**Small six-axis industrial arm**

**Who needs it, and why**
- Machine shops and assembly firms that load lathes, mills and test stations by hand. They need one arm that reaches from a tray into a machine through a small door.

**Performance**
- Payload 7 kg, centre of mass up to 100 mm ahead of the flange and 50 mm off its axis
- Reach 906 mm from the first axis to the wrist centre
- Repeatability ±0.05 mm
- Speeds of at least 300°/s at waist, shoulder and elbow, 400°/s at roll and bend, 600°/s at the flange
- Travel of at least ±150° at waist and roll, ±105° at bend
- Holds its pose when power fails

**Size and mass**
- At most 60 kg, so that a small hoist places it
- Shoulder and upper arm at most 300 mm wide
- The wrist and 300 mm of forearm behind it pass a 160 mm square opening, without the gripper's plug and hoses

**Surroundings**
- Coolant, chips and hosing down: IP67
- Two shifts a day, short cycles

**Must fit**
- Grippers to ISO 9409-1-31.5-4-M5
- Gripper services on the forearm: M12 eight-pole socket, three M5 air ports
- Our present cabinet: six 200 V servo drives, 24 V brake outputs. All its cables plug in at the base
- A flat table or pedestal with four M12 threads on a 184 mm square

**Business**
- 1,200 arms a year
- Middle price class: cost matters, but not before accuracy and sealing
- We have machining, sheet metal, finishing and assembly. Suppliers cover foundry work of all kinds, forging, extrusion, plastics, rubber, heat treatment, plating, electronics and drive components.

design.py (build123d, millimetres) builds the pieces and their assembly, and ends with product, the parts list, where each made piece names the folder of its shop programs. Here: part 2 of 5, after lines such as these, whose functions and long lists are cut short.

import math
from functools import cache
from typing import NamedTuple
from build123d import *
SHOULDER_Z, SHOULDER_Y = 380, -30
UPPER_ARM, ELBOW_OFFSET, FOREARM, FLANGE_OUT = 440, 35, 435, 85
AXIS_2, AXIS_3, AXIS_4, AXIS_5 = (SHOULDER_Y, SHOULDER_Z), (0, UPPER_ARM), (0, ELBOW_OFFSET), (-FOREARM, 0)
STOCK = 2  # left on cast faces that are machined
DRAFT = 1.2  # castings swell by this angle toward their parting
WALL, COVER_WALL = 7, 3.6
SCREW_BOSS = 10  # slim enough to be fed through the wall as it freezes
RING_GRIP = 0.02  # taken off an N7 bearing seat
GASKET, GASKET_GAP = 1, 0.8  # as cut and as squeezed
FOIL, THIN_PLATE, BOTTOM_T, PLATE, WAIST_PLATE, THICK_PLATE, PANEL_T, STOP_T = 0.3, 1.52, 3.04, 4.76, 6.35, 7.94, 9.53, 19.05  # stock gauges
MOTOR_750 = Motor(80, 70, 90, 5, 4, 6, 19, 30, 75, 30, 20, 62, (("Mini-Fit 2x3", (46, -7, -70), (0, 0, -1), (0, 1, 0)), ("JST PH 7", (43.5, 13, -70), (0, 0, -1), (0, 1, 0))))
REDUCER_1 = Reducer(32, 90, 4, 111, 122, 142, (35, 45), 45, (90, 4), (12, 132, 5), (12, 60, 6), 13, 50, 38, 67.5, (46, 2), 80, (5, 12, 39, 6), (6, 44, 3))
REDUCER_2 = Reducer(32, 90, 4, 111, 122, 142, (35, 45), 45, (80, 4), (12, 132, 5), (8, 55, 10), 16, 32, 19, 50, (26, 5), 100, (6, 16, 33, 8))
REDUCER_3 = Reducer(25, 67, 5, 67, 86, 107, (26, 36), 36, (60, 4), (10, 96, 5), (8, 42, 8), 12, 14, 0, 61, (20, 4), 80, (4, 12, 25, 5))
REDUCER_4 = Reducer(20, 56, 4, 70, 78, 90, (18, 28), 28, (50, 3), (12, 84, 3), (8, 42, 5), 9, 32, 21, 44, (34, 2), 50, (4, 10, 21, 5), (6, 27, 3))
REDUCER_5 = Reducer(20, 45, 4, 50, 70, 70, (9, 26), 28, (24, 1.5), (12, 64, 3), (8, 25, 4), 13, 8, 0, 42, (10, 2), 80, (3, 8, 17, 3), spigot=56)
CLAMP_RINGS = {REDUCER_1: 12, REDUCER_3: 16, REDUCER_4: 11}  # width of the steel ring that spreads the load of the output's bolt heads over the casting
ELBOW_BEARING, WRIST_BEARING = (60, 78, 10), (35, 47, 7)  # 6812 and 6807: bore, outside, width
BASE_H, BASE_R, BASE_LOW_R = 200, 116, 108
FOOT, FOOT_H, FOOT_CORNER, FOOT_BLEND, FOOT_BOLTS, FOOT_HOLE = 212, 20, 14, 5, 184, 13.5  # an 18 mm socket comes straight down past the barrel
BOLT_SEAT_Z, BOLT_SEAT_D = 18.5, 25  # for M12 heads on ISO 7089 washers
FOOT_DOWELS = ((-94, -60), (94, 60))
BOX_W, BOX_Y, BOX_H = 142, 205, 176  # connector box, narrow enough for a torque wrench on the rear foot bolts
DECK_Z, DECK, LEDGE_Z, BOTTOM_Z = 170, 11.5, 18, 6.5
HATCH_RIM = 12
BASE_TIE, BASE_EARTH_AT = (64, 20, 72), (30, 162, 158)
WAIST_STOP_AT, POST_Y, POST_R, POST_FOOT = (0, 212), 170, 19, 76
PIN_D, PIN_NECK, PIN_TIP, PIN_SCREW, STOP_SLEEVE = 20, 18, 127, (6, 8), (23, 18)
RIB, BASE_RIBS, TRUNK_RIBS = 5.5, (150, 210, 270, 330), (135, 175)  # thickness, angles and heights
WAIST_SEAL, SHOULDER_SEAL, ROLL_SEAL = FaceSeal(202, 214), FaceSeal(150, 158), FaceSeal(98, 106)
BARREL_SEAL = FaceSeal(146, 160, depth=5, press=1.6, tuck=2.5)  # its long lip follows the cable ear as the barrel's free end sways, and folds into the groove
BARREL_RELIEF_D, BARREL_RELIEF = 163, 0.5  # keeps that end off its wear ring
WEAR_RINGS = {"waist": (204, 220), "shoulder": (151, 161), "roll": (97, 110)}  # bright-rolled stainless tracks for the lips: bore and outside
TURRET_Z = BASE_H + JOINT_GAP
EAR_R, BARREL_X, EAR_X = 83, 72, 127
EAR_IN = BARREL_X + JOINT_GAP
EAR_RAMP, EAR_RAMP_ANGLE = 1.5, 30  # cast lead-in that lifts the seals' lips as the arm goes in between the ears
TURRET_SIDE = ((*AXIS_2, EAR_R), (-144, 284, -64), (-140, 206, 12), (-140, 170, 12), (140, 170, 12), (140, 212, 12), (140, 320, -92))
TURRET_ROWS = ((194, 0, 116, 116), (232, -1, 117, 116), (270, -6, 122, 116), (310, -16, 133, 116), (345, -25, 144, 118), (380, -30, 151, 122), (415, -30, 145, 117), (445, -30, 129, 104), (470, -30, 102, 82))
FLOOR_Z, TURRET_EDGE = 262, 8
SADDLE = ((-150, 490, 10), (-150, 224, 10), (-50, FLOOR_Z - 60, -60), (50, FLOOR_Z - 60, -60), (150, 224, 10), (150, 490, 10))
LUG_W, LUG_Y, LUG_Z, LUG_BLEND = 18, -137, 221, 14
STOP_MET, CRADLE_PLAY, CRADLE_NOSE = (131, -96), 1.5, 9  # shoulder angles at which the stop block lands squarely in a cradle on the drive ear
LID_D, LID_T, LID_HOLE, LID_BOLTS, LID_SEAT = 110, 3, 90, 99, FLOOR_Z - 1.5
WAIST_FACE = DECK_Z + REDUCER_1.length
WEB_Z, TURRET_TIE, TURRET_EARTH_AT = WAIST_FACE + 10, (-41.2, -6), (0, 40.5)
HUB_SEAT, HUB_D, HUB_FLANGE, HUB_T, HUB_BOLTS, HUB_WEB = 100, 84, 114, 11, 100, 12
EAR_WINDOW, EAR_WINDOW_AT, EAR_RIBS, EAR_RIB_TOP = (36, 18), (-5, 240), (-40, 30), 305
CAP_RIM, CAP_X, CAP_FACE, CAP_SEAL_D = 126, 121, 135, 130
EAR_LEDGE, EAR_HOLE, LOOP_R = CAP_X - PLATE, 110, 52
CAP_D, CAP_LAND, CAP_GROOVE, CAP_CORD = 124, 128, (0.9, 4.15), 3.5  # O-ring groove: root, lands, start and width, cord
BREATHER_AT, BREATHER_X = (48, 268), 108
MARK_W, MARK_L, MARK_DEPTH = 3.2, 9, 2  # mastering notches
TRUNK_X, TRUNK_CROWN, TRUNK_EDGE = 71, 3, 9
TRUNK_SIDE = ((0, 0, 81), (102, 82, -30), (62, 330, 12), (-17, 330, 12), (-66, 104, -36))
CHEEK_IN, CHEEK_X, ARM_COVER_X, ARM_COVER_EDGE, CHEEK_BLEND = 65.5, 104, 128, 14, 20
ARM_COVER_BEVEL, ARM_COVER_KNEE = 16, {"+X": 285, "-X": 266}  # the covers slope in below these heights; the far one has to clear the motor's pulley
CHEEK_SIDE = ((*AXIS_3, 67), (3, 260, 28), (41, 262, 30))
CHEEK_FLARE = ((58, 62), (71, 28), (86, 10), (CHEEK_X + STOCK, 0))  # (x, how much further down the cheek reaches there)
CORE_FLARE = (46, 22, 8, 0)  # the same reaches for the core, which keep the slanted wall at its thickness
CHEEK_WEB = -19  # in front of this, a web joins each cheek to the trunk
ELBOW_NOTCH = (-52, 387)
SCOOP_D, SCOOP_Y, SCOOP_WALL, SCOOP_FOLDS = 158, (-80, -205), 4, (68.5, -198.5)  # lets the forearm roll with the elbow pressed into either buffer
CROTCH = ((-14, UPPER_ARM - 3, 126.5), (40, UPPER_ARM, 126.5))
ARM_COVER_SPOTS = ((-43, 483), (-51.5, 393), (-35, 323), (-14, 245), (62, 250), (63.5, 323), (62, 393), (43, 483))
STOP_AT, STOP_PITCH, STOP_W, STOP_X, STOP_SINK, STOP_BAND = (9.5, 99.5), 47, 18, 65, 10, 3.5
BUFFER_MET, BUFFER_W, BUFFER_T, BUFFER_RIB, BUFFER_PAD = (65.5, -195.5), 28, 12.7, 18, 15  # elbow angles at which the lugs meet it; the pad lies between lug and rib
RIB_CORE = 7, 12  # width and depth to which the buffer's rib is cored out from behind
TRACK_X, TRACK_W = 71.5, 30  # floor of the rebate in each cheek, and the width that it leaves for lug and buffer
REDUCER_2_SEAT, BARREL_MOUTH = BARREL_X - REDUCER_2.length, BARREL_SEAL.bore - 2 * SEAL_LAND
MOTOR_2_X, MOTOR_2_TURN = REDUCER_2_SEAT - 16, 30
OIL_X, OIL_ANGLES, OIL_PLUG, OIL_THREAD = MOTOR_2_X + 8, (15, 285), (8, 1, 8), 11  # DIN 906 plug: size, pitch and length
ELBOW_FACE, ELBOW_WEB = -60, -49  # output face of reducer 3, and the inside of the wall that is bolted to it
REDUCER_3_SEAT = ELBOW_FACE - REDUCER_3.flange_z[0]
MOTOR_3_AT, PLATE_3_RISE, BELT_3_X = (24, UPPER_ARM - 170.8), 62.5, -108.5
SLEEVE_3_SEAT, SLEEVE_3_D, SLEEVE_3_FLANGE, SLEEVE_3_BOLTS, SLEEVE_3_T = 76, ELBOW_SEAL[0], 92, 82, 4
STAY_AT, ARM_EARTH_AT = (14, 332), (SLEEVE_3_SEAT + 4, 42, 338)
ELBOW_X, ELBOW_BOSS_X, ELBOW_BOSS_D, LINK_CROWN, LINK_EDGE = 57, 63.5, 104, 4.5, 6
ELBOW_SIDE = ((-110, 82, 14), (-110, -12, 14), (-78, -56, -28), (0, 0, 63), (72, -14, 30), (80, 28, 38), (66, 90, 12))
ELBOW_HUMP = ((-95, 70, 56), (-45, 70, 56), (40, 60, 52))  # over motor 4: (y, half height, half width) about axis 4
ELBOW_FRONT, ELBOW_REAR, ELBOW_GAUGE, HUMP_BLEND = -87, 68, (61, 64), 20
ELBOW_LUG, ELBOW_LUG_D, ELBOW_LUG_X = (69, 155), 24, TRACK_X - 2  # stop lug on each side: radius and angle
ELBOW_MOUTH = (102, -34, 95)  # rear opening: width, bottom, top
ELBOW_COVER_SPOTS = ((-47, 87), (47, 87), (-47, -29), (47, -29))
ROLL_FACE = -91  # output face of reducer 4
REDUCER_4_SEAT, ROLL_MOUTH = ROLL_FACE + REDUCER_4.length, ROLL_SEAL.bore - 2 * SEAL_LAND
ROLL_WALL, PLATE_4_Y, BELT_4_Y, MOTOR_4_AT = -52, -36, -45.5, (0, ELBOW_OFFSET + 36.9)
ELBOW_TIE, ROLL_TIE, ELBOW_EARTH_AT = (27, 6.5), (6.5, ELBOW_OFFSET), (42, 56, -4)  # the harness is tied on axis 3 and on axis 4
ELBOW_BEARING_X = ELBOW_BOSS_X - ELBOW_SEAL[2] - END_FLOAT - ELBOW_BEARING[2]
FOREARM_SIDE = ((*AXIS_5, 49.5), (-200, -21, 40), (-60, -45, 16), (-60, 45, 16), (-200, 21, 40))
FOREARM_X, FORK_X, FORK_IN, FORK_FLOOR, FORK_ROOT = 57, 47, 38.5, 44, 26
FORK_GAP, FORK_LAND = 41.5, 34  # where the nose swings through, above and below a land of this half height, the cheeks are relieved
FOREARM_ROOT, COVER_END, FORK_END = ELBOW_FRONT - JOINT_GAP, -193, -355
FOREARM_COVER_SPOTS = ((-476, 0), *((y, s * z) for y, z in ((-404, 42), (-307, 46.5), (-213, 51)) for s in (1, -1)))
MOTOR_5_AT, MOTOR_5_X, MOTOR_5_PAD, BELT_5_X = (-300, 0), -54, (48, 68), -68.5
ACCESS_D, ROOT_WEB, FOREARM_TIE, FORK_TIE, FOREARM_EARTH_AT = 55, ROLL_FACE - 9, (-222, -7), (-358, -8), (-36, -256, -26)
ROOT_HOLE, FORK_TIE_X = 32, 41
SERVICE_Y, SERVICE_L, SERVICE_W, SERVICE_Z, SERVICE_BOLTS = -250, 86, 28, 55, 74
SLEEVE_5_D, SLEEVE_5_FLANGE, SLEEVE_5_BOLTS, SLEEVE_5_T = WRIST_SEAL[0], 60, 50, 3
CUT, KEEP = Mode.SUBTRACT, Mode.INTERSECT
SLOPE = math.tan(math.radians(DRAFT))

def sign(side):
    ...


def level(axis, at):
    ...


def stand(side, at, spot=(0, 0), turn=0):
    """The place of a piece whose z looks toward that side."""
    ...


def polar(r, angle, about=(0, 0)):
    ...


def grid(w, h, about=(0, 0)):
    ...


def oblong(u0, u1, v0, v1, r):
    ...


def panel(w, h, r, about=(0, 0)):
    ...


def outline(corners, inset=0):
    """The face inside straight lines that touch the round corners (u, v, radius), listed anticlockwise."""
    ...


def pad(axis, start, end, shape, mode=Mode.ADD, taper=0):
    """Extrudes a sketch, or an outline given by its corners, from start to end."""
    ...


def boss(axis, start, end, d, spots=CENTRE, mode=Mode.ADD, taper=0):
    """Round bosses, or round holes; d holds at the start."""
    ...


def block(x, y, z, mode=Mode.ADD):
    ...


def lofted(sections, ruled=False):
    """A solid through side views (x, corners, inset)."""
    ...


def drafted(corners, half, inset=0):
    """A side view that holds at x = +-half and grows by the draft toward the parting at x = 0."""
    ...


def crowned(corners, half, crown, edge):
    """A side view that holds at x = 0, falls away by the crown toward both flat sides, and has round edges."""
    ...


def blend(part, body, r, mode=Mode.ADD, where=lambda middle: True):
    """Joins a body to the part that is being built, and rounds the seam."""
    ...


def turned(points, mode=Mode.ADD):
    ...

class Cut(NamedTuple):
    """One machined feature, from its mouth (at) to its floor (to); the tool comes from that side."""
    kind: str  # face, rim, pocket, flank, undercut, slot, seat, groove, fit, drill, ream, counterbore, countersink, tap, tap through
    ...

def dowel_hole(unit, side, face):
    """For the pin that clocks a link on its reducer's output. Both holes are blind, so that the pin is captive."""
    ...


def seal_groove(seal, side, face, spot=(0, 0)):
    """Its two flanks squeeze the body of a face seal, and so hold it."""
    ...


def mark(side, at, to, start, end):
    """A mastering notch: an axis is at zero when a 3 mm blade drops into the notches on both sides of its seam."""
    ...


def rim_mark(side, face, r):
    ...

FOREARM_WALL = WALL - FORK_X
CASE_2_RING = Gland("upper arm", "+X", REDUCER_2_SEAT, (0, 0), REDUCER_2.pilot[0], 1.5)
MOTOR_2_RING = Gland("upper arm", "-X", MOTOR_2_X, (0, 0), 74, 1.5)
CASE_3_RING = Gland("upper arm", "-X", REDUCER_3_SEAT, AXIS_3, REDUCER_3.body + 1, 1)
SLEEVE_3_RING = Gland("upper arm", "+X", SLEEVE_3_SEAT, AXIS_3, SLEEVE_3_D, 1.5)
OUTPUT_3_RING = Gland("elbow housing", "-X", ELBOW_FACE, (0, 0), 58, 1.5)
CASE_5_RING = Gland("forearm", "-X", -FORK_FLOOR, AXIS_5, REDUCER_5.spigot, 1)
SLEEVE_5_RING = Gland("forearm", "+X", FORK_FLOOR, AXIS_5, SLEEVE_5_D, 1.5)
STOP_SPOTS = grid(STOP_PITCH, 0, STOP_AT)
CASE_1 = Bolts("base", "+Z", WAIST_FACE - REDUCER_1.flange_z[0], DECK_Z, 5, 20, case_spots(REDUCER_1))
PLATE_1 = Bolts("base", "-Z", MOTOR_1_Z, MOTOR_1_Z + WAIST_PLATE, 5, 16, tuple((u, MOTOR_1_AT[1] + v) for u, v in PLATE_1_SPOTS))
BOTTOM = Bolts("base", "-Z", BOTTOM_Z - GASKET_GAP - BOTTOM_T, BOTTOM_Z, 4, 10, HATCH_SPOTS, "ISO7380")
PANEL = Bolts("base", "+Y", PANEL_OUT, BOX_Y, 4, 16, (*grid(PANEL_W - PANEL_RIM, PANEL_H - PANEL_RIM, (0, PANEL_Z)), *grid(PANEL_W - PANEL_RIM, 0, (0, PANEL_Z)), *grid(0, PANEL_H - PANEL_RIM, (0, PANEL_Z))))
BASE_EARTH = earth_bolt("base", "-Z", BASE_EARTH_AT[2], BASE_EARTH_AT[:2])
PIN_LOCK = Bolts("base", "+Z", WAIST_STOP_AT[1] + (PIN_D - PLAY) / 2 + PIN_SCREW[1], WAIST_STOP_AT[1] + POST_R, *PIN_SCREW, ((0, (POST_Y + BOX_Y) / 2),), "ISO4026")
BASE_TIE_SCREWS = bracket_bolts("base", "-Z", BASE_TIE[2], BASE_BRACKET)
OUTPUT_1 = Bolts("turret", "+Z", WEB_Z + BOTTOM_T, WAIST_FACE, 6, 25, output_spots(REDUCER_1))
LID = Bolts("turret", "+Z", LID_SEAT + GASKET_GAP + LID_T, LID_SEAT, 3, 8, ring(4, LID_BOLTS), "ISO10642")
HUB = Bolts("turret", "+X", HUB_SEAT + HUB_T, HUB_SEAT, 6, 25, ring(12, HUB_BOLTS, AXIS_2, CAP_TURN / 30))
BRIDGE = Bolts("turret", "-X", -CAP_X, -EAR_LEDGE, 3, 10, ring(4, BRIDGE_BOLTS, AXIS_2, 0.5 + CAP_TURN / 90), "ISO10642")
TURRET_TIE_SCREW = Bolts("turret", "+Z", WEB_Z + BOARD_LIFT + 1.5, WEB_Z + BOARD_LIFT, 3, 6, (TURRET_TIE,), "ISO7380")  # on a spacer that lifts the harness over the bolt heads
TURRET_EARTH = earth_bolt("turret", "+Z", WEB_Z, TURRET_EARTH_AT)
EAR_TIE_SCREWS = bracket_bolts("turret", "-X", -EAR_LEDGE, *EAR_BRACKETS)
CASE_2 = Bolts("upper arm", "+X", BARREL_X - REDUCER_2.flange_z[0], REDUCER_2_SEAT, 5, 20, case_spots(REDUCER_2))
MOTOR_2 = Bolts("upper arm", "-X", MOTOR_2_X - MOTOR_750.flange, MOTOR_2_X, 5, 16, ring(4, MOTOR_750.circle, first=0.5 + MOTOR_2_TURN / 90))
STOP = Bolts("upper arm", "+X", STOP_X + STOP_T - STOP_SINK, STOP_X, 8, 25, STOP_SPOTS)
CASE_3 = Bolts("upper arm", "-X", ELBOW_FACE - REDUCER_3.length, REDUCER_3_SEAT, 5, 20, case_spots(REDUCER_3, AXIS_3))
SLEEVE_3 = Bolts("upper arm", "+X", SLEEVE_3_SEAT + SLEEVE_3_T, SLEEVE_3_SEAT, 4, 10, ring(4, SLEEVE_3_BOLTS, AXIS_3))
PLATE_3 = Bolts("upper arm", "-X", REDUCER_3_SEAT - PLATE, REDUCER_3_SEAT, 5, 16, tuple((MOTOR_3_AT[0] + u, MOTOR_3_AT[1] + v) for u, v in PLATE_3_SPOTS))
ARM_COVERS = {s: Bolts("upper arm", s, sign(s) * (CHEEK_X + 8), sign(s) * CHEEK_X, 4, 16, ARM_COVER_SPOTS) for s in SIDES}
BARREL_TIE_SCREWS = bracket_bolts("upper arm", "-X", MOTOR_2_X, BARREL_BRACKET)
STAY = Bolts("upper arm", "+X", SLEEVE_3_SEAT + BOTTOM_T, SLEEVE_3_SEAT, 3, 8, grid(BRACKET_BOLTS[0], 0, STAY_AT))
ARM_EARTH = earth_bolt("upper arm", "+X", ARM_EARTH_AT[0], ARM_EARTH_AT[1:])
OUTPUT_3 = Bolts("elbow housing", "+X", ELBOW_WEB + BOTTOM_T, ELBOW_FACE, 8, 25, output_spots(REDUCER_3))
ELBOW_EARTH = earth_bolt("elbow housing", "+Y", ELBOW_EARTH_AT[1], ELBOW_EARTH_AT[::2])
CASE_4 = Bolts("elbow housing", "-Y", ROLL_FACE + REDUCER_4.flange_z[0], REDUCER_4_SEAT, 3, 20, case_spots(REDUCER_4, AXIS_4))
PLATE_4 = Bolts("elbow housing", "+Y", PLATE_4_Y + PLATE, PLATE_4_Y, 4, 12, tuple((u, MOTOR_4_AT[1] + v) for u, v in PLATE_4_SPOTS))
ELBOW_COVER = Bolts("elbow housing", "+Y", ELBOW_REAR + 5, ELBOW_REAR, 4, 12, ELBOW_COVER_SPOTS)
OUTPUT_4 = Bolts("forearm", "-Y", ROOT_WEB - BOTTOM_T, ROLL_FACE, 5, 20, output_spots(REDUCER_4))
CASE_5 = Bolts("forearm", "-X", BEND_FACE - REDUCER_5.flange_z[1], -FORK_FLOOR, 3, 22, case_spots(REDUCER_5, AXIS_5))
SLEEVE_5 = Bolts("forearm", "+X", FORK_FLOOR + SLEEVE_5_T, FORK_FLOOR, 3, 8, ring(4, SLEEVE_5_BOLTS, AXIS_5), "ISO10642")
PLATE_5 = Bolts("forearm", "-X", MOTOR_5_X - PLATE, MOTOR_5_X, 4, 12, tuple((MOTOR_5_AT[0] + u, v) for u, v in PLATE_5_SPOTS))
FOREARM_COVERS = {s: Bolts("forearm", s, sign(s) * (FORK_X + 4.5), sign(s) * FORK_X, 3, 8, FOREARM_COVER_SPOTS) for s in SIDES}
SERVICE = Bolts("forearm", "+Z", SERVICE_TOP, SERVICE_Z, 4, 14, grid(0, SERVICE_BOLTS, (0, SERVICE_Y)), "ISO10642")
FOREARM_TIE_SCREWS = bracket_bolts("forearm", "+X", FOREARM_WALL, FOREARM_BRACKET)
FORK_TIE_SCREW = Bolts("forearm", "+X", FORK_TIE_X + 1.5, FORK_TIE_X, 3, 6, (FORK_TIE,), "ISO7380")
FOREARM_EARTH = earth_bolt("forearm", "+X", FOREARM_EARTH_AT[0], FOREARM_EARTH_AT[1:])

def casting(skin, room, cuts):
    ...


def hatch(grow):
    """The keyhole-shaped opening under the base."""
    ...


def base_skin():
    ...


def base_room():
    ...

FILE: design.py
def base_cuts():
    edge = FOOT / 2 + 5
    return [
        Cut("rim", "top rim", "+Z", BASE_H + 5, BASE_H, shape=panel(2 * BASE_R + 4, 2 * BASE_R + 4, BASE_R)),
        seal_groove(WAIST_SEAL, "+Z", BASE_H),
        Cut("seat", "reducer seat", "+Z", DECK_Z + STOCK + 1, DECK_Z, REDUCER_1.flange + 4),
        Cut("fit", "reducer pilot", "+Z", DECK_Z, DECK_Z - DECK - 1, REDUCER_1.pilot[0]),
        CASE_1.tapped("reducer", DECK_Z - DECK), PIN_LOCK.tapped("stop pin lock"), rim_mark("+Z", BASE_H, BASE_R),
        Cut("flank", "connector face", "+Z", BOX_H + 2, FOOT_H / 2, 0, ((-BOX_W / 2, BOX_Y), (BOX_W / 2, BOX_Y)), oblong(-BOX_W, BOX_W, BOX_Y, BOX_Y + 10, 1)),
        Cut("rim", "foot", "-Z", -6, 0, shape=oblong(-edge, edge, -edge, BOX_Y + 6, 20)),
        Cut("pocket", "recess for the bottom plate", "-Z", -4.5, BOTTOM_Z, shape=hatch(HATCH_RIM + 0.5)),
        Cut("counterbore", "motor plate bosses", "-Z", PLATE_1.joint - STOCK - 1, PLATE_1.joint, 19, PLATE_1.spots),
        Cut("counterbore", "earth boss", "-Z", BASE_EARTH.joint - STOCK - 1, BASE_EARTH.joint, 19, BASE_EARTH.spots),
        Cut("counterbore", "bracket seat", "-Z", BASE_TIE[2] - STOCK - 1, BASE_TIE[2], 25, ((BASE_TIE[0] + 4, BASE_TIE[1]),)),
        Cut("drill", "foot bolts", "-Z", 0, FOOT_H + 2, FOOT_HOLE, grid(FOOT_BOLTS, FOOT_BOLTS)),
        Cut("ream", "foot dowels", "-Z", 0, 10, 8, FOOT_DOWELS),
        BOTTOM.tapped("bottom plate"), BASE_EARTH.tapped("earth"), PLATE_1.tapped("motor plate"), BASE_TIE_SCREWS.tapped("bracket", BASE_TIE[2] + 8),
        PANEL.tapped("connector plate"), Cut("ream", "stop pin", "+Y", BOX_Y, POST_Y - 1, PIN_D, (WAIST_STOP_AT,)),
    ]


def foot_cuts():
    return [Cut("counterbore", "seats of the foot bolts", "+Z", FOOT_H + 2, BOLT_SEAT_Z, BOLT_SEAT_D, grid(FOOT_BOLTS, FOOT_BOLTS))]


@cache
def make_base():
    with BuildPart() as base:
        casting(base_skin(), base_room(), base_cuts() + foot_cuts())
    return base.part


# ---------------------------------------------------------------- turret
def turret_hull(inset):
    return Solid.make_loft([Wire([Edge.make_ellipse(half_x - inset, half_y - inset, Plane((0, y, z)))]) for z, y, half_x, half_y in TURRET_ROWS])


def cradle_spots(ahead, inward=0):
    """For each end of the stop block: its middle as it meets the ear, moved on along its way, and in toward axis 2."""
    ends = [(Vector(spot).rotate(Axis.Z, met), math.copysign(90, met)) for spot, met in zip(STOP_SPOTS, STOP_MET)]
    return [tuple(Vector(AXIS_2) + end + end.normalized().rotate(Axis.Z, onward) * ahead - end.normalized() * inward)[:2] for end, onward in ends]


CRADLE_D, CRADLE_X = STOP_W + 2 * (STOP_BAND + CRADLE_PLAY), STOP_X + STOP_T + CRADLE_PLAY


@cache
def turret_skin():
    ahead = CRADLE_D / 2 + CRADLE_NOSE / 2
    with BuildPart() as cradles:
        for hand, (y, z), root in zip((-1, 1), cradle_spots(ahead), cradle_spots(ahead, 15)):
            pad("X", EAR_IN, CRADLE_X, tuple((*spot, CRADLE_NOSE) for spot in ((y, z), root, (y, z - 70))[::hand]), taper=DRAFT)
        add(turret_hull(1.5), mode=KEEP)
    with BuildPart() as skin:
        add(turret_hull(0))
        blend(skin, drafted(TURRET_SIDE, EAR_X + STOCK, 1), TURRET_EDGE, KEEP, lambda middle: abs(middle.X) < EAR_X)
        blend(skin, crowned(oblong(LUG_Y, -100, 180, LUG_Z, 6), LUG_W / 2, 0.5, 3), LUG_BLEND, where=lambda middle: middle.Z > TURRET_Z)
        for s in (1, -1):
            boss("X", s * (EAR_X - 20), s * (EAR_X + STOCK), CAP_SEAL_D + 24, [AXIS_2], taper=25)  # wall round the cover's O-ring
        add(cradles.part)
        boss("X", 90, BREATHER_X + STOCK, 26, [BREATHER_AT], taper=6)
        add(drafted(oblong(-200, 200, TURRET_Z - STOCK, 500, 5), EAR_X + 10), mode=KEEP)
    return skin.part


@cache
def turret_gap():
    """Between the ears, where the upper arm swings."""
    with BuildPart() as gap:
        pad("X", -EAR_IN - EAR_RAMP, EAR_IN + EAR_RAMP, SADDLE)
        sides = gap.faces().sort_by(Axis.X)
        fillet(sides[0].edges() + sides[-1].edges(), 8)
        for s in (1, -1):
            boss("X", s * BARREL_X, s * 80, WEAR_RINGS["shoulder"][1] - 4.5, [AXIS_2], CUT, EAR_RAMP_ANGLE - 90)
        for ends in zip(cradle_spots(-CRADLE_PLAY), cradle_spots(-CRADLE_D / 2, 1)):
            pad("X", EAR_IN, CRADLE_X, tuple((*spot, CRADLE_D / 2) for spot in ends))
    return gap.part


@cache
def turret_room():
    with BuildPart() as room:
        add(turret_hull(WALL + 1))
        pad("X", 6 - EAR_LEDGE, EAR_LEDGE - 6, outline(TURRET_SIDE, WALL), KEEP)
        block((-150, 150), (-150, 150), (150, WEB_Z - 0.5), CUT)
        boss("Z", WEB_Z - 1, WEB_Z + STOCK, LID_HOLE - 1, mode=CUT)
        pad("X", -EAR_IN - WALL - 1, EAR_IN + WALL + 1, outline(SADDLE, -WALL), CUT)
        block((EAR_IN + 1, EAR_IN + WALL + 1), (-BASE_R, BASE_R), (WAIST_FACE, FLOOR_Z), CUT)
        pad("X", EAR_IN, EAR_IN + 2 * WALL, panel(*EAR_WINDOW, 8, EAR_WINDOW_AT))
        for y in EAR_RIBS:
            pad("X", EAR_IN + WALL, EAR_X, tuple((y, z, RIB / 2) for z in (WAIST_FACE, EAR_RIB_TOP)), CUT)
        boss("X", EAR_IN, CRADLE_X + WALL, CRADLE_D + 2 * WALL, cradle_spots(-CRADLE_PLAY), CUT)
        boss("X", HUB_SEAT + STOCK, EAR_IN, HUB_FLANGE + 6, [AXIS_2], CUT)
        boss("X", EAR_X + 20, HUB_SEAT + STOCK, HUB_FLANGE - 2, [AXIS_2])
        boss("X", EAR_X, 60, HUB_D - 2 * STOCK, [AXIS_2])
        boss("X", -60, -90, SHOULDER_SEAL.bore - 4, [AXIS_2])
        for s, d in ((-1, SHOULDER_SEAL.bore - 4), (1, HUB_D)):
            boss("X", s * (BARREL_X - 0.1), s * (EAR_IN + 3), d + 10, [AXIS_2], taper=90 - EAR_RAMP_ANGLE)
        boss("X", -85, -EAR_X - 20, EAR_HOLE - 2 * STOCK, [AXIS_2])
        boss("Z", FLOOR_Z, FLOOR_Z - 11, SCREW_BOSS, LID.spots, CUT, 5)
        boss("Z", WEB_Z + 10, FLOOR_Z + 10, LID_HOLE - 2 * STOCK)
        boss("Z", TURRET_Z, WEB_Z + 10, REDUCER_1.bore - 2 * STOCK)
        turned([(0, TURRET_Z - 20), (WAIST_SEAL.bore / 2 - 2, TURRET_Z - 20), (WAIST_SEAL.bore / 2 - 4, WAIST_FACE + 2, 5), (66, WAIST_FACE + 2), (60, WAIST_FACE - 4), (0, WAIST_FACE - 4)])
        add(turret_gap())
    return room.part


def turret_cuts():
    front, rear = SHOULDER_Y - EAR_R - 4, SHOULDER_Y + EAR_R + 4
    return [
        Cut("rim", "underside", "-Z", TURRET_Z - 6, TURRET_Z, shape=oblong(-BASE_R - 5, BASE_R + 5, LUG_Y - 3, BASE_R + 5, BASE_R)),
        Cut("seat", "clearance over the reducer", "-Z", WAIST_FACE - 5, WAIST_FACE - 2.5, 128),
        Cut("fit", "reducer pilot", "-Z", WAIST_FACE - 2.5, WAIST_FACE, REDUCER_1.output),
        Cut("seat", "cable way", "-Z", WAIST_FACE, WEB_Z + 3, REDUCER_1.bore),
        OUTPUT_1.holes("reducer bolts", "-Z", WAIST_FACE, WEB_Z + 3), dowel_hole(REDUCER_1, "-Z", WAIST_FACE), rim_mark("-Z", TURRET_Z, BASE_R),
        Cut("tap through", "tie mount", "-Z", WAIST_FACE, WEB_Z + STOCK, TURRET_TIE_SCREW.size, TURRET_TIE_SCREW.spots),
        Cut("tap through", "earth", "-Z", WAIST_FACE, WEB_Z + STOCK, TURRET_EARTH.size, TURRET_EARTH.spots),
        Cut("face", "drive ear", "+X", EAR_X + 3, EAR_X, shape=panel(174, 196, 1, (SHOULDER_Y, SHOULDER_Z - 10))),
        Cut("fit", "cover seal", "+X", EAR_X, CAP_X, CAP_SEAL_D, (AXIS_2,)),
        Cut("seat", "relief under the cover", "+X", CAP_X, CAP_X - 2, CAP_LAND + 1, (AXIS_2,)),
        Cut("seat", "hub seat", "+X", CAP_X - 2, HUB_SEAT, HUB_FLANGE + 2, (AXIS_2,)),
        Cut("fit", "hub bore", "+X", HUB_SEAT, EAR_IN - 3, HUB_D, (AXIS_2,)),
        HUB.tapped("hub"),
        Cut("counterbore", "breather seat", "+X", BREATHER_X + 10, BREATHER_X, 25, (BREATHER_AT,)),
        Cut("tap through", "breather", "+X", BREATHER_X, 90, 12, (BREATHER_AT,)),
        Cut("face", "cable ear", "-X", -EAR_X - 3, -EAR_X, shape=panel(174, 196, 1, (SHOULDER_Y, SHOULDER_Z - 10))),
        Cut("fit", "cover seal", "-X", -EAR_X, -CAP_X, CAP_SEAL_D, (AXIS_2,)),
        Cut("seat", "bracket ledge", "-X", -CAP_X, -EAR_LEDGE, CAP_LAND + 1, (AXIS_2,)),
        Cut("seat", "motor opening", "-X", -EAR_LEDGE, 7 - EAR_LEDGE, EAR_HOLE, (AXIS_2,)),
        EAR_TIE_SCREWS.tapped("brackets", 6 - EAR_LEDGE), BRIDGE.tapped("cover bridge", 6 - EAR_LEDGE),
        Cut("seat", "lid seat", "+Z", FLOOR_Z + 1, LID_SEAT, LID_D + 1),
        Cut("seat", "lid opening and bolt face", "+Z", LID_SEAT, WEB_Z, LID_HOLE),
        LID.tapped("lid"),
        Cut("flank", "insides of the ears", "+Z", SHOULDER_Z + EAR_R + 2, SHOULDER_Z - EAR_R - 4, 0,
            ((EAR_IN, front), (EAR_IN, rear), (-EAR_IN, rear), (-EAR_IN, front)), oblong(-EAR_IN, EAR_IN, front, rear, 0.5)),
        mark("-Y", SHOULDER_Y - EAR_R - 1, SHOULDER_Y - EAR_R + MARK_DEPTH, (EAR_IN - 3, SHOULDER_Z), (EAR_IN + MARK_L, SHOULDER_Z)),
    ]


@cache
def make_turret():
    with BuildPart() as turret:
        casting(turret_skin(), turret_room(), turret_cuts())
    return turret.part


# ---------------------------------------------------------------- upper arm
def cheek_side(drop):
    top, *low = CHEEK_SIDE
    return top, *((y, z - drop, r) for y, z, r in low)


def cheek(inset, flare=CHEEK_FLARE):
    """One cheek, which flares out of the trunk."""
    return lofted([(x, cheek_side(drop), inset - 2 * (CHEEK_X - x) * SLOPE) for x, drop in flare])


def cheek_blend():
    """Rounds the corner between a cheek and the front of the trunk."""
    (x, drop), front = CHEEK_FLARE[0], TRUNK_SIDE[3][0] - TRUNK_SIDE[3][2] + TRUNK_CROWN / 2
    with BuildPart() as fill:
        pad("X", x - CHEEK_BLEND, x + 1, outline(cheek_side(drop), -1))
        block((0, CHEEK_X), (front - CHEEK_BLEND, front + 3), (0, TRUNK_SIDE[3][1]), KEEP)
        boss("Z", 0, UPPER_ARM, 2 * CHEEK_BLEND, [(x + 0.5 - CHEEK_BLEND, front - CHEEK_BLEND)], CUT)
    return fill.part


@cache
def arm_skin():
    with BuildPart() as skin:
        add(crowned(TRUNK_SIDE, TRUNK_X, TRUNK_CROWN, TRUNK_EDGE))
        for body in (cheek(0), cheek_blend()):
            add([body, body.mirror(Plane.YZ)])
        for s in (1, -1):
            boss("X", s * (BARREL_X + STOCK), 0, 2 * EAR_R, taper=-DRAFT)
    return skin.part


STOP_HOLES = grid(STOP_PITCH, 0)


def stop_side(grow=0, spots=STOP_HOLES):
    return tuple((*spot, STOP_W / 2 + grow) for spot in spots)


def scoops(grow):
    start, end = SCOOP_Y
    return [Pos(0, *AXIS_3) * Rot(fold, 0, 0) * stand("-Y", start + grow, AXIS_4) * Solid.make_cylinder(SCOOP_D / 2 + grow, start - end) for fold in SCOOP_FOLDS]


def buffer_spots(inward):
    """About axis 3: where the lug stands at each stop, or that much further along its way."""
    r, angle = ELBOW_LUG
    return tuple(polar(r, angle + met + math.copysign(2 * math.degrees(math.asin(inward / 2 / r)), met)) for met in BUFFER_MET)


def buffer_rib(width=BUFFER_RIB):
    """Backs both pads of a buffer."""
    first, last = buffer_spots(ELBOW_LUG_D / 2 + BUFFER_PAD + BUFFER_RIB / 2)
    with BuildSketch() as rib:
        SlotArc(Edge.make_three_point_arc(first, (0, -ELBOW_LUG[0]), last), width)
    return rib.sketch


def lug_track(grow=0):
    with BuildSketch() as track:
        with Locations(AXIS_3):
            Rectangle(200, 2 * (ELBOW_LUG[0] + grow) + TRACK_W)
            Circle(ELBOW_LUG[0] - TRACK_W / 2 - grow, mode=CUT)
    return track.sketch


@cache
def arm_gap():
    """Between the cheeks, where the elbow housing swings."""
    with BuildPart() as gap:
        pad("X", -CHEEK_IN, CHEEK_IN, CROTCH)
        sides = gap.faces().sort_by(Axis.X)
        fillet(sides[0].edges() + sides[-1].edges(), 5)
        pad("Y", -75, ELBOW_NOTCH[0], panel(24, 28, 7, (CHEEK_IN + 2, ELBOW_NOTCH[1])))  # shows the state of the buffer
        add(scoops(0))
        for s in (1, -1):
            pad("X", s * (CHEEK_IN - 1), s * TRACK_X, lug_track())
            pad("X", s * TRACK_X, s * (TRACK_X - BUFFER_T), Pos(*AXIS_3) * buffer_rib(), CUT, DRAFT)
    return gap.part

@cache
def arm_room():
    inner, floor = TRUNK_X - WALL, CHEEK_IN + WALL
    with BuildPart() as pocket:
        add(cheek(WALL, [(x, drop) for (x, _), drop in zip(CHEEK_FLARE, CORE_FLARE)]))
        pad("X", CHEEK_X + STOCK, CHEEK_X + 20, outline(CHEEK_SIDE, WALL + 2 * STOCK * SLOPE))
        boss("X", CHEEK_X - 18, CHEEK_X + 20, SCREW_BOSS, ARM_COVER_SPOTS, CUT)
        block((0, CHEEK_FLARE[0][0] + WALL), (-100, CHEEK_WEB), (0, UPPER_ARM), CUT)
        pad("X", CHEEK_IN, TRACK_X + 6, lug_track(6), CUT)
    with BuildPart() as room:
        add(crowned(tuple((y, z, r - WALL) for y, z, r in TRUNK_SIDE[:2]) + ((55, 330, 12), (-10, 330, 12), (*TRUNK_SIDE[4][:2], TRUNK_SIDE[4][2] - WALL)), inner, TRUNK_CROWN, 4))
        add([pocket.part, pocket.part.mirror(Plane.YZ)])
        pad("X", -floor, floor, outline(CROTCH, -6), CUT)
        add(scoops(SCOOP_WALL), mode=CUT)
        for z in TRUNK_RIBS:
            for s in (1, -1):
                pad("Y", -60, 90, panel(20, RIB, 2.5, (s * inner, z)), CUT)
        boss("X", BARREL_X, MOTOR_2_X - STOCK, 2 * EAR_R - 10, mode=CUT)
        boss("X", MOTOR_2_X - STOCK, -inner, SHOULDER_SEAL.bore - 2)
        boss("X", 0, -BARREL_X - 20, BARREL_MOUTH - 2 * STOCK)
        boss("X", BARREL_X + 20, REDUCER_2_SEAT + STOCK, REDUCER_2.flange + 2 - 2 * STOCK)
        boss("X", BARREL_X, 0, MOTOR_750.pilot - 2 * STOCK)
        boss("X", -floor, REDUCER_3_SEAT - STOCK, 124, [AXIS_3], CUT)
        for u in (-23, 23):
            pad("X", 1 - floor, REDUCER_3_SEAT - STOCK, panel(18, 38, 8, (MOTOR_3_AT[0] + u, MOTOR_3_AT[1] + PLATE_3_RISE)), CUT)
        boss("X", floor, SLEEVE_3_SEAT + STOCK, SLEEVE_3_FLANGE + 4, [AXIS_3], CUT, 10)
        boss("X", floor, SLEEVE_3_SEAT + STOCK, 28, [STAY_AT], CUT, 10)
        boss("X", floor, ARM_EARTH.joint + STOCK, 16, ARM_EARTH.spots, CUT, 10)
        boss("X", CHEEK_IN, CHEEK_IN + 19, 42, [(ELBOW_NOTCH[0] - 10, ELBOW_NOTCH[1])], CUT)
        boss("X", TRUNK_X, inner - 24, 21, STOP_SPOTS, CUT, 5)
        pad("X", TRUNK_X, STOP_X - WALL, stop_side(WALL, STOP_SPOTS), CUT)
        for side, d in ((-1, REDUCER_3.body), (1, SLEEVE_3_D)):
            boss("X", 0, side * CHEEK_X, d - 2 * STOCK, [AXIS_3])
            pad("X", side * (TRACK_X + 6 - RIB_CORE[1]), side * CHEEK_X, Pos(*AXIS_3) * buffer_rib(RIB_CORE[0]))
        add(arm_gap())
    return room.part


def arm_cuts():
    rim, end, front = outline(CHEEK_SIDE, -3), panel(2 * EAR_R + 6, 2 * EAR_R + 6, EAR_R), -CHEEK_SIDE[0][2]
    return [
        Cut("rim", "cable cover seat", "+X", CHEEK_X + 3, CHEEK_X, shape=rim),
        Cut("rim", "barrel end", "+X", BARREL_X + 3, BARREL_X, shape=end),
        seal_groove(SHOULDER_SEAL, "+X", BARREL_X),
        Cut("seat", "reducer 2 seat", "+X", BARREL_X, REDUCER_2_SEAT, REDUCER_2.flange + 2),
        CASE_2_RING.recess(),
        Cut("fit", "reducer 2 pilot and oil chamber", "+X", CASE_2_RING.floor, MOTOR_2_X + 4, REDUCER_2.pilot[0]),
        Cut("fit", "motor 2 pilot", "+X", MOTOR_2_X + 4, MOTOR_2_X - STOCK - 1, MOTOR_750.pilot),
        Cut("seat", "sleeve seat", "+X", SLEEVE_3_SEAT + STOCK + 1.5, SLEEVE_3_SEAT, SLEEVE_3_FLANGE + 6, (AXIS_3,)),
        SLEEVE_3_RING.recess(),
        Cut("fit", "sleeve bore", "+X", SLEEVE_3_RING.floor, CHEEK_IN - 1, SLEEVE_3_D, (AXIS_3,)),
        Cut("seat", "harness stay pad", "+X", SLEEVE_3_SEAT + STOCK + 1.5, SLEEVE_3_SEAT, 30, (STAY_AT,)),
        Cut("seat", "earth boss", "+X", ARM_EARTH.joint + STOCK + 1.5, ARM_EARTH.joint, 22, ARM_EARTH.spots),
        Cut("slot", "stop block seat", "+X", TRUNK_X + 1, STOP_X, STOP_W + 0.2, STOP_SPOTS),  # the block fits it closely, so that its screws bear no shear
        STOP.tapped("stop block"), rim_mark("+X", BARREL_X, EAR_R),
        CASE_2.tapped("reducer 2"), ARM_EARTH.tapped("earth"),
        SLEEVE_3.tapped("sleeve"), ARM_COVERS["+X"].tapped("cover"), STAY.tapped("harness stay"),
        Cut("rim", "belt cover seat", "-X", -CHEEK_X - 3, -CHEEK_X, shape=rim),
        Cut("rim", "barrel end", "-X", -BARREL_X - 3, -BARREL_X, shape=end),
        Cut("seat", "relief for the wear ring", "-X", -BARREL_X, BARREL_RELIEF - BARREL_X, BARREL_RELIEF_D),
        seal_groove(BARREL_SEAL, "-X", -BARREL_X),
        Cut("seat", "cable mouth", "-X", -BARREL_X, WALL + 1 - TRUNK_X, BARREL_MOUTH),
        Cut("seat", "motor 2 face", "-X", MOTOR_2_X - STOCK - 1, MOTOR_2_X, 136),
        MOTOR_2_RING.groove(),
        Cut("seat", "reducer 3 seat", "-X", -CHEEK_X, REDUCER_3_SEAT, REDUCER_3.flange + 2, (AXIS_3,)),
        CASE_3_RING.recess(),
        Cut("fit", "reducer 3 bore", "-X", CASE_3_RING.floor, 1 - CHEEK_IN, REDUCER_3.body, (AXIS_3,)),
        *(Cut("slot", "motor plate pad", "-X", REDUCER_3_SEAT - STOCK - 1, REDUCER_3_SEAT, 20, PLATE_3.spots[k:k + 2]) for k in (0, 2)),
        MOTOR_2.tapped("motor 2"), BARREL_TIE_SCREWS.tapped("bracket"), CASE_3.tapped("reducer 3"), PLATE_3.tapped("motor plate"), ARM_COVERS["-X"].tapped("cover"),
        mark("-Y", front - MARK_DEPTH, front + 1, (3 - TRACK_X, UPPER_ARM), (-TRACK_X - MARK_L, UPPER_ARM)),
    ]


OIL_WAYS = [Rot(angle, 0, 0) * stand("+Y", EAR_R + STOCK, (OIL_X, 0)) for angle in OIL_ANGLES]
OIL_DEPTH = EAR_R + STOCK - REDUCER_2.pilot[0] / 2 + 3


@cache
def make_upper_arm():
    size, pitch, _ = OIL_PLUG
    with BuildPart() as arm:
        casting(arm_skin(), arm_room(), arm_cuts())
        with Locations(*OIL_WAYS):
            CounterBoreHole((size - pitch) / 2, size / 2, OIL_THREAD, OIL_DEPTH)
    return arm.part


# ---------------------------------------------------------------- long covers of the upper arm
def handed(shape, side):
    return shape if side == "+X" else shape.mirror(Plane.YZ)


def other(side):
    return ("+" if side[0] == "-" else "-") + side[1]


def arm_cover_form(side, inset, top):
    """Flat, then sloping in toward the cheek's flare, with round edges."""
    start, knee, slope = CHEEK_X - 20, ARM_COVER_KNEE[side], math.tan(math.radians(ARM_COVER_BEVEL))
    with BuildPart() as form:
        pad("X", start, top + 1, outline(CHEEK_SIDE, inset - 20 * math.tan(math.radians(2))), taper=2)
        with BuildSketch(Plane.XZ) as profile:
            Polygon((0, knee - 70), (top - 70 * slope, knee - 70), (top, knee), (top, 600), (0, 600), align=None)
            fillet(profile.vertices().sort_by_distance((top, knee))[0], 100)
        blend(form, extrude(amount=100, both=True, mode=Mode.PRIVATE), ARM_COVER_EDGE + top - ARM_COVER_X, KEEP)
    return form.part


@cache
def arm_cover_skin(side):
    with BuildPart() as skin:
        add(arm_cover_form(side, 0, ARM_COVER_X))
        split(bisect_by=level("X", CHEEK_X - 1))
    return handed(skin.part, side)


@cache
def arm_cover_room(side):
    with BuildPart() as room:
        add(arm_cover_form(side, 5, ARM_COVER_X - 4))
        split(bisect_by=level("X", CHEEK_X - 2))
        boss("X", ARM_COVER_X, CHEEK_X - 3, 16, ARM_COVER_SPOTS, CUT, 3)
    return handed(room.part, side)


def arm_cover_cuts(side):
    s, bolts, rim = sign(side), ARM_COVERS[side], outline(CHEEK_SIDE, -1).outer_wire()
    scallops = [(spot, tuple(round(v, 1) for v in rim.closest_points(Vertex(*spot, 0))[0])[:2]) for spot in bolts.spots]
    return [Cut("rim", "joint face", other(side), s * (CHEEK_X - 2), s * (CHEEK_X + GASKET_GAP), shape=outline(CHEEK_SIDE, -2)),
            bolts.holes("screws", other(side), s * (CHEEK_X + GASKET_GAP), bolts.head + s),
            *(Cut("slot", "screw scallop", side, s * ARM_COVER_X, bolts.head, 8, ends) for ends in scallops)]


@cache
def make_arm_cover(side="+X"):
    with BuildPart() as cover:
        casting(arm_cover_skin(side), arm_cover_room(side), arm_cover_cuts(side))
    return cover.part


def make_arm_belt_cover():
    return make_arm_cover("-X")


# ---------------------------------------------------------------- elbow housing and its rear cover
@cache
def elbow_form():
    return crowned(ELBOW_SIDE, ELBOW_X, LINK_CROWN, LINK_EDGE)


def elbow_hump(inset):
    return Solid.make_loft([Wire([Edge.make_ellipse(high - inset, wide - inset, Plane((0, y, ELBOW_OFFSET), (0, 0, -1), (0, 1, 0)))]) for y, high, wide in ELBOW_HUMP])


def elbow_mouth(grow=0):
    wide, low, high = ELBOW_MOUTH
    return outline(oblong(-wide / 2, wide / 2, low, high, 22), -grow)


@cache
def elbow_skin():
    with BuildPart() as skin:
        add(elbow_hump(0))
        block((-70, 70), (-120, 60), (-60, ELBOW_OFFSET + 20), CUT)
        blend(skin, elbow_form(), HUMP_BLEND, where=lambda middle: middle.Z > ELBOW_OFFSET + 30 and middle.Y > ELBOW_FRONT)
        for s in (1, -1):
            boss("X", s * (ELBOW_X - 3), s * (ELBOW_BOSS_X + STOCK), ELBOW_BOSS_D, taper=10)
            boss("X", s * (ELBOW_X - 1), s * ELBOW_LUG_X, ELBOW_LUG_D, [polar(*ELBOW_LUG)], taper=DRAFT)
        add(drafted(oblong(ELBOW_FRONT - STOCK, ELBOW_REAR + STOCK, -100, 150, 5), ELBOW_BOSS_X + 5), mode=KEEP)
    return skin.part


@cache
def elbow_room():
    inner = ELBOW_X - 6
    with BuildPart() as room:
        add(lofted([(-inner, ELBOW_SIDE, 10), (0, ELBOW_SIDE, 6), (inner, ELBOW_SIDE, 10)]))
        pad("Y", ROLL_WALL - 1, ELBOW_REAR, oblong(-24, 24, 50, ELBOW_MOUTH[2] - 0.2, 5))
        block((-70, 70), (ROLL_WALL, ELBOW_REAR - 6), (-100, 150), KEEP)
        pad("Y", ELBOW_REAR - 7, ELBOW_REAR + 20, elbow_mouth())
        boss("Y", ELBOW_REAR - 14, ELBOW_REAR + 20, 15, ELBOW_COVER_SPOTS, CUT)
        boss("Y", ROLL_WALL - 1, PLATE_4_Y + STOCK, 14, PLATE_4.spots, CUT, 3)
        boss("X", -ELBOW_X, ELBOW_WEB + STOCK, 78, mode=CUT)
        pad("Y", ELBOW_EARTH.joint - WALL, ELBOW_EARTH.joint + STOCK, panel(20, 12, 5, (ELBOW_EARTH_AT[0] + 4, ELBOW_EARTH_AT[2])), CUT)
        boss("X", ELBOW_X, ELBOW_BEARING_X - 3, ELBOW_BEARING[1] + 14, mode=CUT, taper=10)
        boss("X", 0, ELBOW_BOSS_X + 20, ELBOW_BEARING[1] - 10)
        boss("Y", ELBOW_FRONT - 20, REDUCER_4_SEAT - STOCK, ROLL_MOUTH - 2 * STOCK, [AXIS_4])
        boss("Y", ELBOW_FRONT, 0, REDUCER_4.pilot[0] - 2 * STOCK, [AXIS_4])
    return room.part


def elbow_cuts():
    cheek_front = -CHEEK_SIDE[0][2]
    return [
        Cut("face", "cover seat", "+Y", ELBOW_REAR + 4, ELBOW_REAR, shape=oblong(-60, 60, -50, 106, 1)),
        Cut("counterbore", "motor plate bosses", "+Y", PLATE_4_Y + STOCK + 1, PLATE_4_Y, 14, PLATE_4.spots),
        Cut("counterbore", "earth boss", "+Y", ELBOW_EARTH.joint + STOCK + 1, ELBOW_EARTH.joint, 14, ELBOW_EARTH.spots),
        PLATE_4.tapped("motor plate"), ELBOW_COVER.tapped("cover"), ELBOW_EARTH.tapped("earth", ELBOW_EARTH.joint - WALL),
        Cut("face", "front", "-Y", ELBOW_FRONT - 4, ELBOW_FRONT, shape=oblong(-60, 60, -32, 108, 1)),
        seal_groove(ROLL_SEAL, "-Y", ELBOW_FRONT, AXIS_4),
        Cut("seat", "reducer 4 seat", "-Y", ELBOW_FRONT, REDUCER_4_SEAT, ROLL_MOUTH, (AXIS_4,)),
        Cut("fit", "reducer 4 pilot", "-Y", REDUCER_4_SEAT, ROLL_WALL + 1, REDUCER_4.pilot[0], (AXIS_4,)),
        CASE_4.tapped("reducer 4", ROLL_WALL),
        Cut("seat", "drive boss", "-X", -ELBOW_BOSS_X - 3, -ELBOW_BOSS_X, ELBOW_BOSS_D + 2),
        Cut("fit", "reducer 3 pilot", "-X", -ELBOW_BOSS_X, ELBOW_FACE, REDUCER_3.output),
        OUTPUT_3_RING.groove(), OUTPUT_3.holes("reducer 3 bolts", "-X", ELBOW_FACE, ELBOW_WEB + STOCK + 1), dowel_hole(REDUCER_3, "-X", ELBOW_FACE),
        mark("-X", -ELBOW_X, 1 - ELBOW_X, (ELBOW_FRONT - 3, ELBOW_OFFSET), (ELBOW_FRONT + MARK_L / 2, ELBOW_OFFSET)),
        mark("-X", -ELBOW_X, MARK_DEPTH - ELBOW_X, (cheek_front + 1, 0), (cheek_front - MARK_L, 0)),
        Cut("seat", "bearing boss", "+X", ELBOW_BOSS_X + 3, ELBOW_BOSS_X, ELBOW_BOSS_D + 2),
        Cut("fit", "seat of bearing and seal", "+X", ELBOW_BOSS_X, ELBOW_BEARING_X, ELBOW_BEARING[1] - RING_GRIP),
        Cut("seat", "bearing shoulder", "+X", ELBOW_BEARING_X, ELBOW_BEARING_X - 4, ELBOW_BEARING[1] - 5),
        Cut("counterbore", "gauge seat", "+X", ELBOW_X, ELBOW_X - 2.5, 6, (ELBOW_GAUGE,)),
        Cut("seat", "clamp ring seat", "+X", ELBOW_WEB + STOCK + 1, ELBOW_WEB, REDUCER_3.output_ring[1] + CLAMP_RINGS[REDUCER_3] + 1),
    ]


@cache
def make_elbow_housing():
    with BuildPart() as elbow:
        casting(elbow_skin(), elbow_room(), elbow_cuts())
    return elbow.part


@cache
def elbow_cover_skin():
    with BuildPart() as skin:
        add(elbow_form())
        pad("Y", ELBOW_REAR - 1, 130, oblong(-ELBOW_X + 0.1, ELBOW_X - 0.1, -80, 140, 5), KEEP, 2)
    return skin.part


@cache
def elbow_cover_room():
    with BuildPart() as room:
        add(lofted([(-ELBOW_X, ELBOW_SIDE, LINK_CROWN + 4), (0, ELBOW_SIDE, 4), (ELBOW_X, ELBOW_SIDE, LINK_CROWN + 4)]))
        pad("Y", ELBOW_REAR - 2, 130, elbow_mouth(1), KEEP, 2)
        boss("Y", 120, ELBOW_REAR - 3, 20, ELBOW_COVER_SPOTS, CUT, 2.5)
    return room.part


def elbow_cover_cuts():
    return [Cut("face", "joint face", "-Y", ELBOW_REAR - 2, ELBOW_REAR + GASKET_GAP, shape=oblong(-60, 60, -50, 106, 1)),
            ELBOW_COVER.holes("screws", "-Y", ELBOW_REAR + GASKET_GAP, ELBOW_COVER.head + 1),
            Cut("counterbore", "screw heads", "+Y", 104, ELBOW_COVER.head, 8, ELBOW_COVER_SPOTS)]


@cache
def make_elbow_cover():
    with BuildPart() as cover:
        casting(elbow_cover_skin(), elbow_cover_room(), elbow_cover_cuts())
    return cover.part


# ---------------------------------------------------------------- forearm and its covers
FORK_INSET = LINK_CROWN * (FORK_X / FOREARM_X) ** 2  # of the side view, at the covers' seats


@cache
def forearm_form():
    return crowned(FOREARM_SIDE, FOREARM_X, LINK_CROWN, LINK_EDGE)


def forearm_window(rim, bosses=0):
    """The outline of a cover's seat, that far in from its edge."""
    with BuildSketch() as window:
        add(outline(FOREARM_SIDE, FORK_INSET + rim))
        add(outline(oblong(-520, COVER_END - rim, rim - 61, 61 - rim, 10)), mode=KEEP)
        if bosses:
            with Locations(*FOREARM_COVER_SPOTS):
                Circle(bosses / 2, mode=CUT)
    return window.sketch


@cache
def forearm_skin():
    with BuildPart() as skin:
        add(forearm_form())
        add(drafted(oblong(-520, FOREARM_ROOT + STOCK, -100, 100, 5), FOREARM_X + 5), mode=KEEP)
        for s in (1, -1):
            pad("X", s * (FOREARM_X + 1), s * (FORK_X + STOCK), oblong(-520, COVER_END - 1, -100, 100, 5), CUT, 5)
        pad("X", MOTOR_5_X - STOCK, -FORK_X, outline(panel(*MOTOR_5_PAD, 1, MOTOR_5_AT), -STOCK), taper=-DRAFT)
    return skin.part


def fork_gap(half, end=FORK_END):
    """Between the fork's cheeks, where the wrist swings."""
    return oblong(-half, half, -FOREARM - 110, end, FORK_ROOT)


ROOT_SEAT = REDUCER_4.output_ring[1] + CLAMP_RINGS[REDUCER_4] + 1


@cache
def forearm_room():
    inner = FOREARM_X - 6
    with BuildPart() as room:
        add(crowned(tuple((y, z, r - 6) for y, z, r in FOREARM_SIDE), inner, 3.6, 4))
        block((-70, 70), (FORK_END + WALL, ROOT_WEB), (-70, 70), KEEP)
        block((FORK_X - WALL, 70), (-500, COVER_END + 6), (-70, 70), CUT)
        block((-70, FOREARM_WALL + 1.5), (-500, COVER_END + 6), (-70, 70), CUT)
        pad("X", FORK_X - WALL - 1, FORK_X + 20, forearm_window(7, 10))
        block((-FORK_FLOOR - 1.5, FORK_FLOOR + 1.5), (-500, FORK_END + WALL), (-70, 70), CUT)
        boss("X", FORK_X - 12, FORK_X - WALL, 10, FOREARM_COVER_SPOTS[3:], CUT)
        boss("X", FOREARM_WALL, FOREARM_EARTH.joint + STOCK, 12, FOREARM_EARTH.spots, CUT, 10)
        pad("X", -FORK_X - 20, 0, panel(52, 46, 5, MOTOR_5_AT))
        pad("Z", SERVICE_Z - 12, 70, panel(SERVICE_W + 4, SERVICE_L + 4, 10, (0, SERVICE_Y)), CUT)
        boss("Y", FORK_END - 15, FORK_END + 15, ACCESS_D - 2 * STOCK)
        boss("Y", ROOT_WEB, ROOT_WEB - STOCK, ROOT_SEAT + 8, mode=CUT)
        boss("Y", ROOT_WEB - 5, FOREARM_ROOT + 20, ROOT_HOLE - 2 * STOCK)
        for side, d in ((-1, REDUCER_5.spigot), (1, SLEEVE_5_D)):
            boss("X", 0, side * FOREARM_X, d - 2 * STOCK, [AXIS_5])
        pad("Z", -75, 75, outline(fork_gap(FORK_IN), STOCK))
    return room.part


def forearm_cuts():
    seat = oblong(-490, COVER_END, -75, 75, 10)
    (front, low), *_, (rear, high) = grid(*MOTOR_5_PAD, MOTOR_5_AT)
    round_pad = oblong(-490, front, -75, 75, 10), oblong(rear, COVER_END, -75, 75, 10), oblong(front - 12, rear + 12, high, 75, 10), oblong(front - 12, rear + 12, -75, low, 10)
    mouth, relief = ((0, -FOREARM - 80),), fork_gap(FORK_GAP, FORK_END - 6)

    def cover_threads(side):
        """Those in the relieved cheek run through."""
        bolts = FOREARM_COVERS[side]
        return bolts._replace(spots=bolts.spots[1:3]).tapped("cover", sign(side) * (FORK_IN - STOCK)), bolts._replace(spots=bolts.spots[:1] + bolts.spots[3:]).tapped("cover")
    return [
        *(Cut("pocket", "belt cover seat", "-X", -FOREARM_X - 1, -FORK_X, shape=shape) for shape in round_pad),
        Cut("pocket", "motor plate pads", "-X", MOTOR_5_X - STOCK - 1, MOTOR_5_X, shape=oblong(front - 5, rear + 5, low - 5, high + 5, 10)),
        Cut("seat", "reducer 5 seat", "-X", -FORK_X, -FORK_FLOOR, REDUCER_5.body + 1, (AXIS_5,)),
        CASE_5_RING.recess(),
        Cut("fit", "reducer 5 bore", "-X", CASE_5_RING.floor, STOCK + 1 - FORK_IN, REDUCER_5.spigot, (AXIS_5,)),
        CASE_5.tapped("reducer 5", STOCK - FORK_IN), PLATE_5.tapped("motor plate"), *cover_threads("-X"),
        mark("-X", -FOREARM_X, 1 - FOREARM_X, (FOREARM_ROOT + 4, 0), (FOREARM_ROOT - MARK_L, 0)),
        Cut("pocket", "cable cover seat", "+X", FOREARM_X + 1, FORK_X, shape=seat),
        Cut("seat", "sleeve seat", "+X", FORK_X, FORK_FLOOR, SLEEVE_5_FLANGE + 2, (AXIS_5,)),
        SLEEVE_5_RING.recess(),
        Cut("fit", "sleeve bore", "+X", SLEEVE_5_RING.floor, FORK_IN - STOCK - 1, SLEEVE_5_D, (AXIS_5,)),
        Cut("seat", "tie mount pad", "+X", FORK_X, FORK_TIE_X, 24, ((FORK_TIE[0], FORK_TIE[1] + 4),)),
        Cut("seat", "bracket seat", "+X", FOREARM_WALL + 2, FOREARM_WALL, 28, ((FOREARM_TIE[0], FOREARM_TIE[1] - 6),)),
        Cut("seat", "earth boss", "+X", FOREARM_EARTH.joint + STOCK + 1, FOREARM_EARTH.joint, 22, FOREARM_EARTH.spots), FOREARM_EARTH.tapped("earth"),
        SLEEVE_5.tapped("sleeve", FORK_IN - STOCK), FORK_TIE_SCREW.tapped("tie mount"), FOREARM_TIE_SCREWS.tapped("bracket", -FORK_X), *cover_threads("+X"),
        Cut("face", "root", "+Y", FOREARM_ROOT + 4, FOREARM_ROOT, shape=panel(120, 128, 1)),
        Cut("fit", "reducer 4 pilot", "+Y", FOREARM_ROOT, ROLL_FACE, REDUCER_4.output),
        Cut("seat", "cable way", "+Y", ROLL_FACE, ROOT_WEB - STOCK - 1, ROOT_HOLE),
        Cut("undercut", "clamp ring seat", "+Y", ROOT_WEB, ROOT_WEB - 2 * STOCK, ROOT_HOLE - 1, shape=disc(ROOT_SEAT)),
        OUTPUT_4.holes("reducer 4 bolts", "+Y", ROLL_FACE, ROOT_WEB - 1), dowel_hole(REDUCER_4, "+Y", ROLL_FACE),
        Cut("seat", "mouth of the access bore", "-Y", FORK_END - 14, FORK_END, ACCESS_D + 1),
        Cut("fit", "access bore", "-Y", FORK_END, FORK_END + WALL + 1, ACCESS_D),
        Cut("undercut", "room round the end cap", "-Y", FORK_END - 14, FORK_END, 2 * FORK_ROOT - 2, shape=disc(ACCESS_D + 9)),
        Cut("pocket", "service plate seat", "+Z", 62, SERVICE_Z, shape=panel(SERVICE_W + 1, SERVICE_L + 1, 10.5, (0, SERVICE_Y))),
        Cut("slot", "service window", "+Z", SERVICE_Z + 0.5, SERVICE_Z - 13, 19.1, grid(0, 42, (0, SERVICE_Y))),
        SERVICE.tapped("service plate"),
        Cut("undercut", "inside of the fork", "+Z", 56, -56, 2 * FORK_ROOT - 2, mouth, fork_gap(FORK_IN)),
        *(Cut("undercut", "relief for the nose", "+Z", top, floor, 2 * FORK_ROOT - 2, mouth, relief) for top, floor in ((56, FORK_LAND), (-FORK_LAND, -56))),
    ]


@cache
def make_forearm():
    with BuildPart() as forearm:
        casting(forearm_skin(), forearm_room(), forearm_cuts())
    return forearm.part
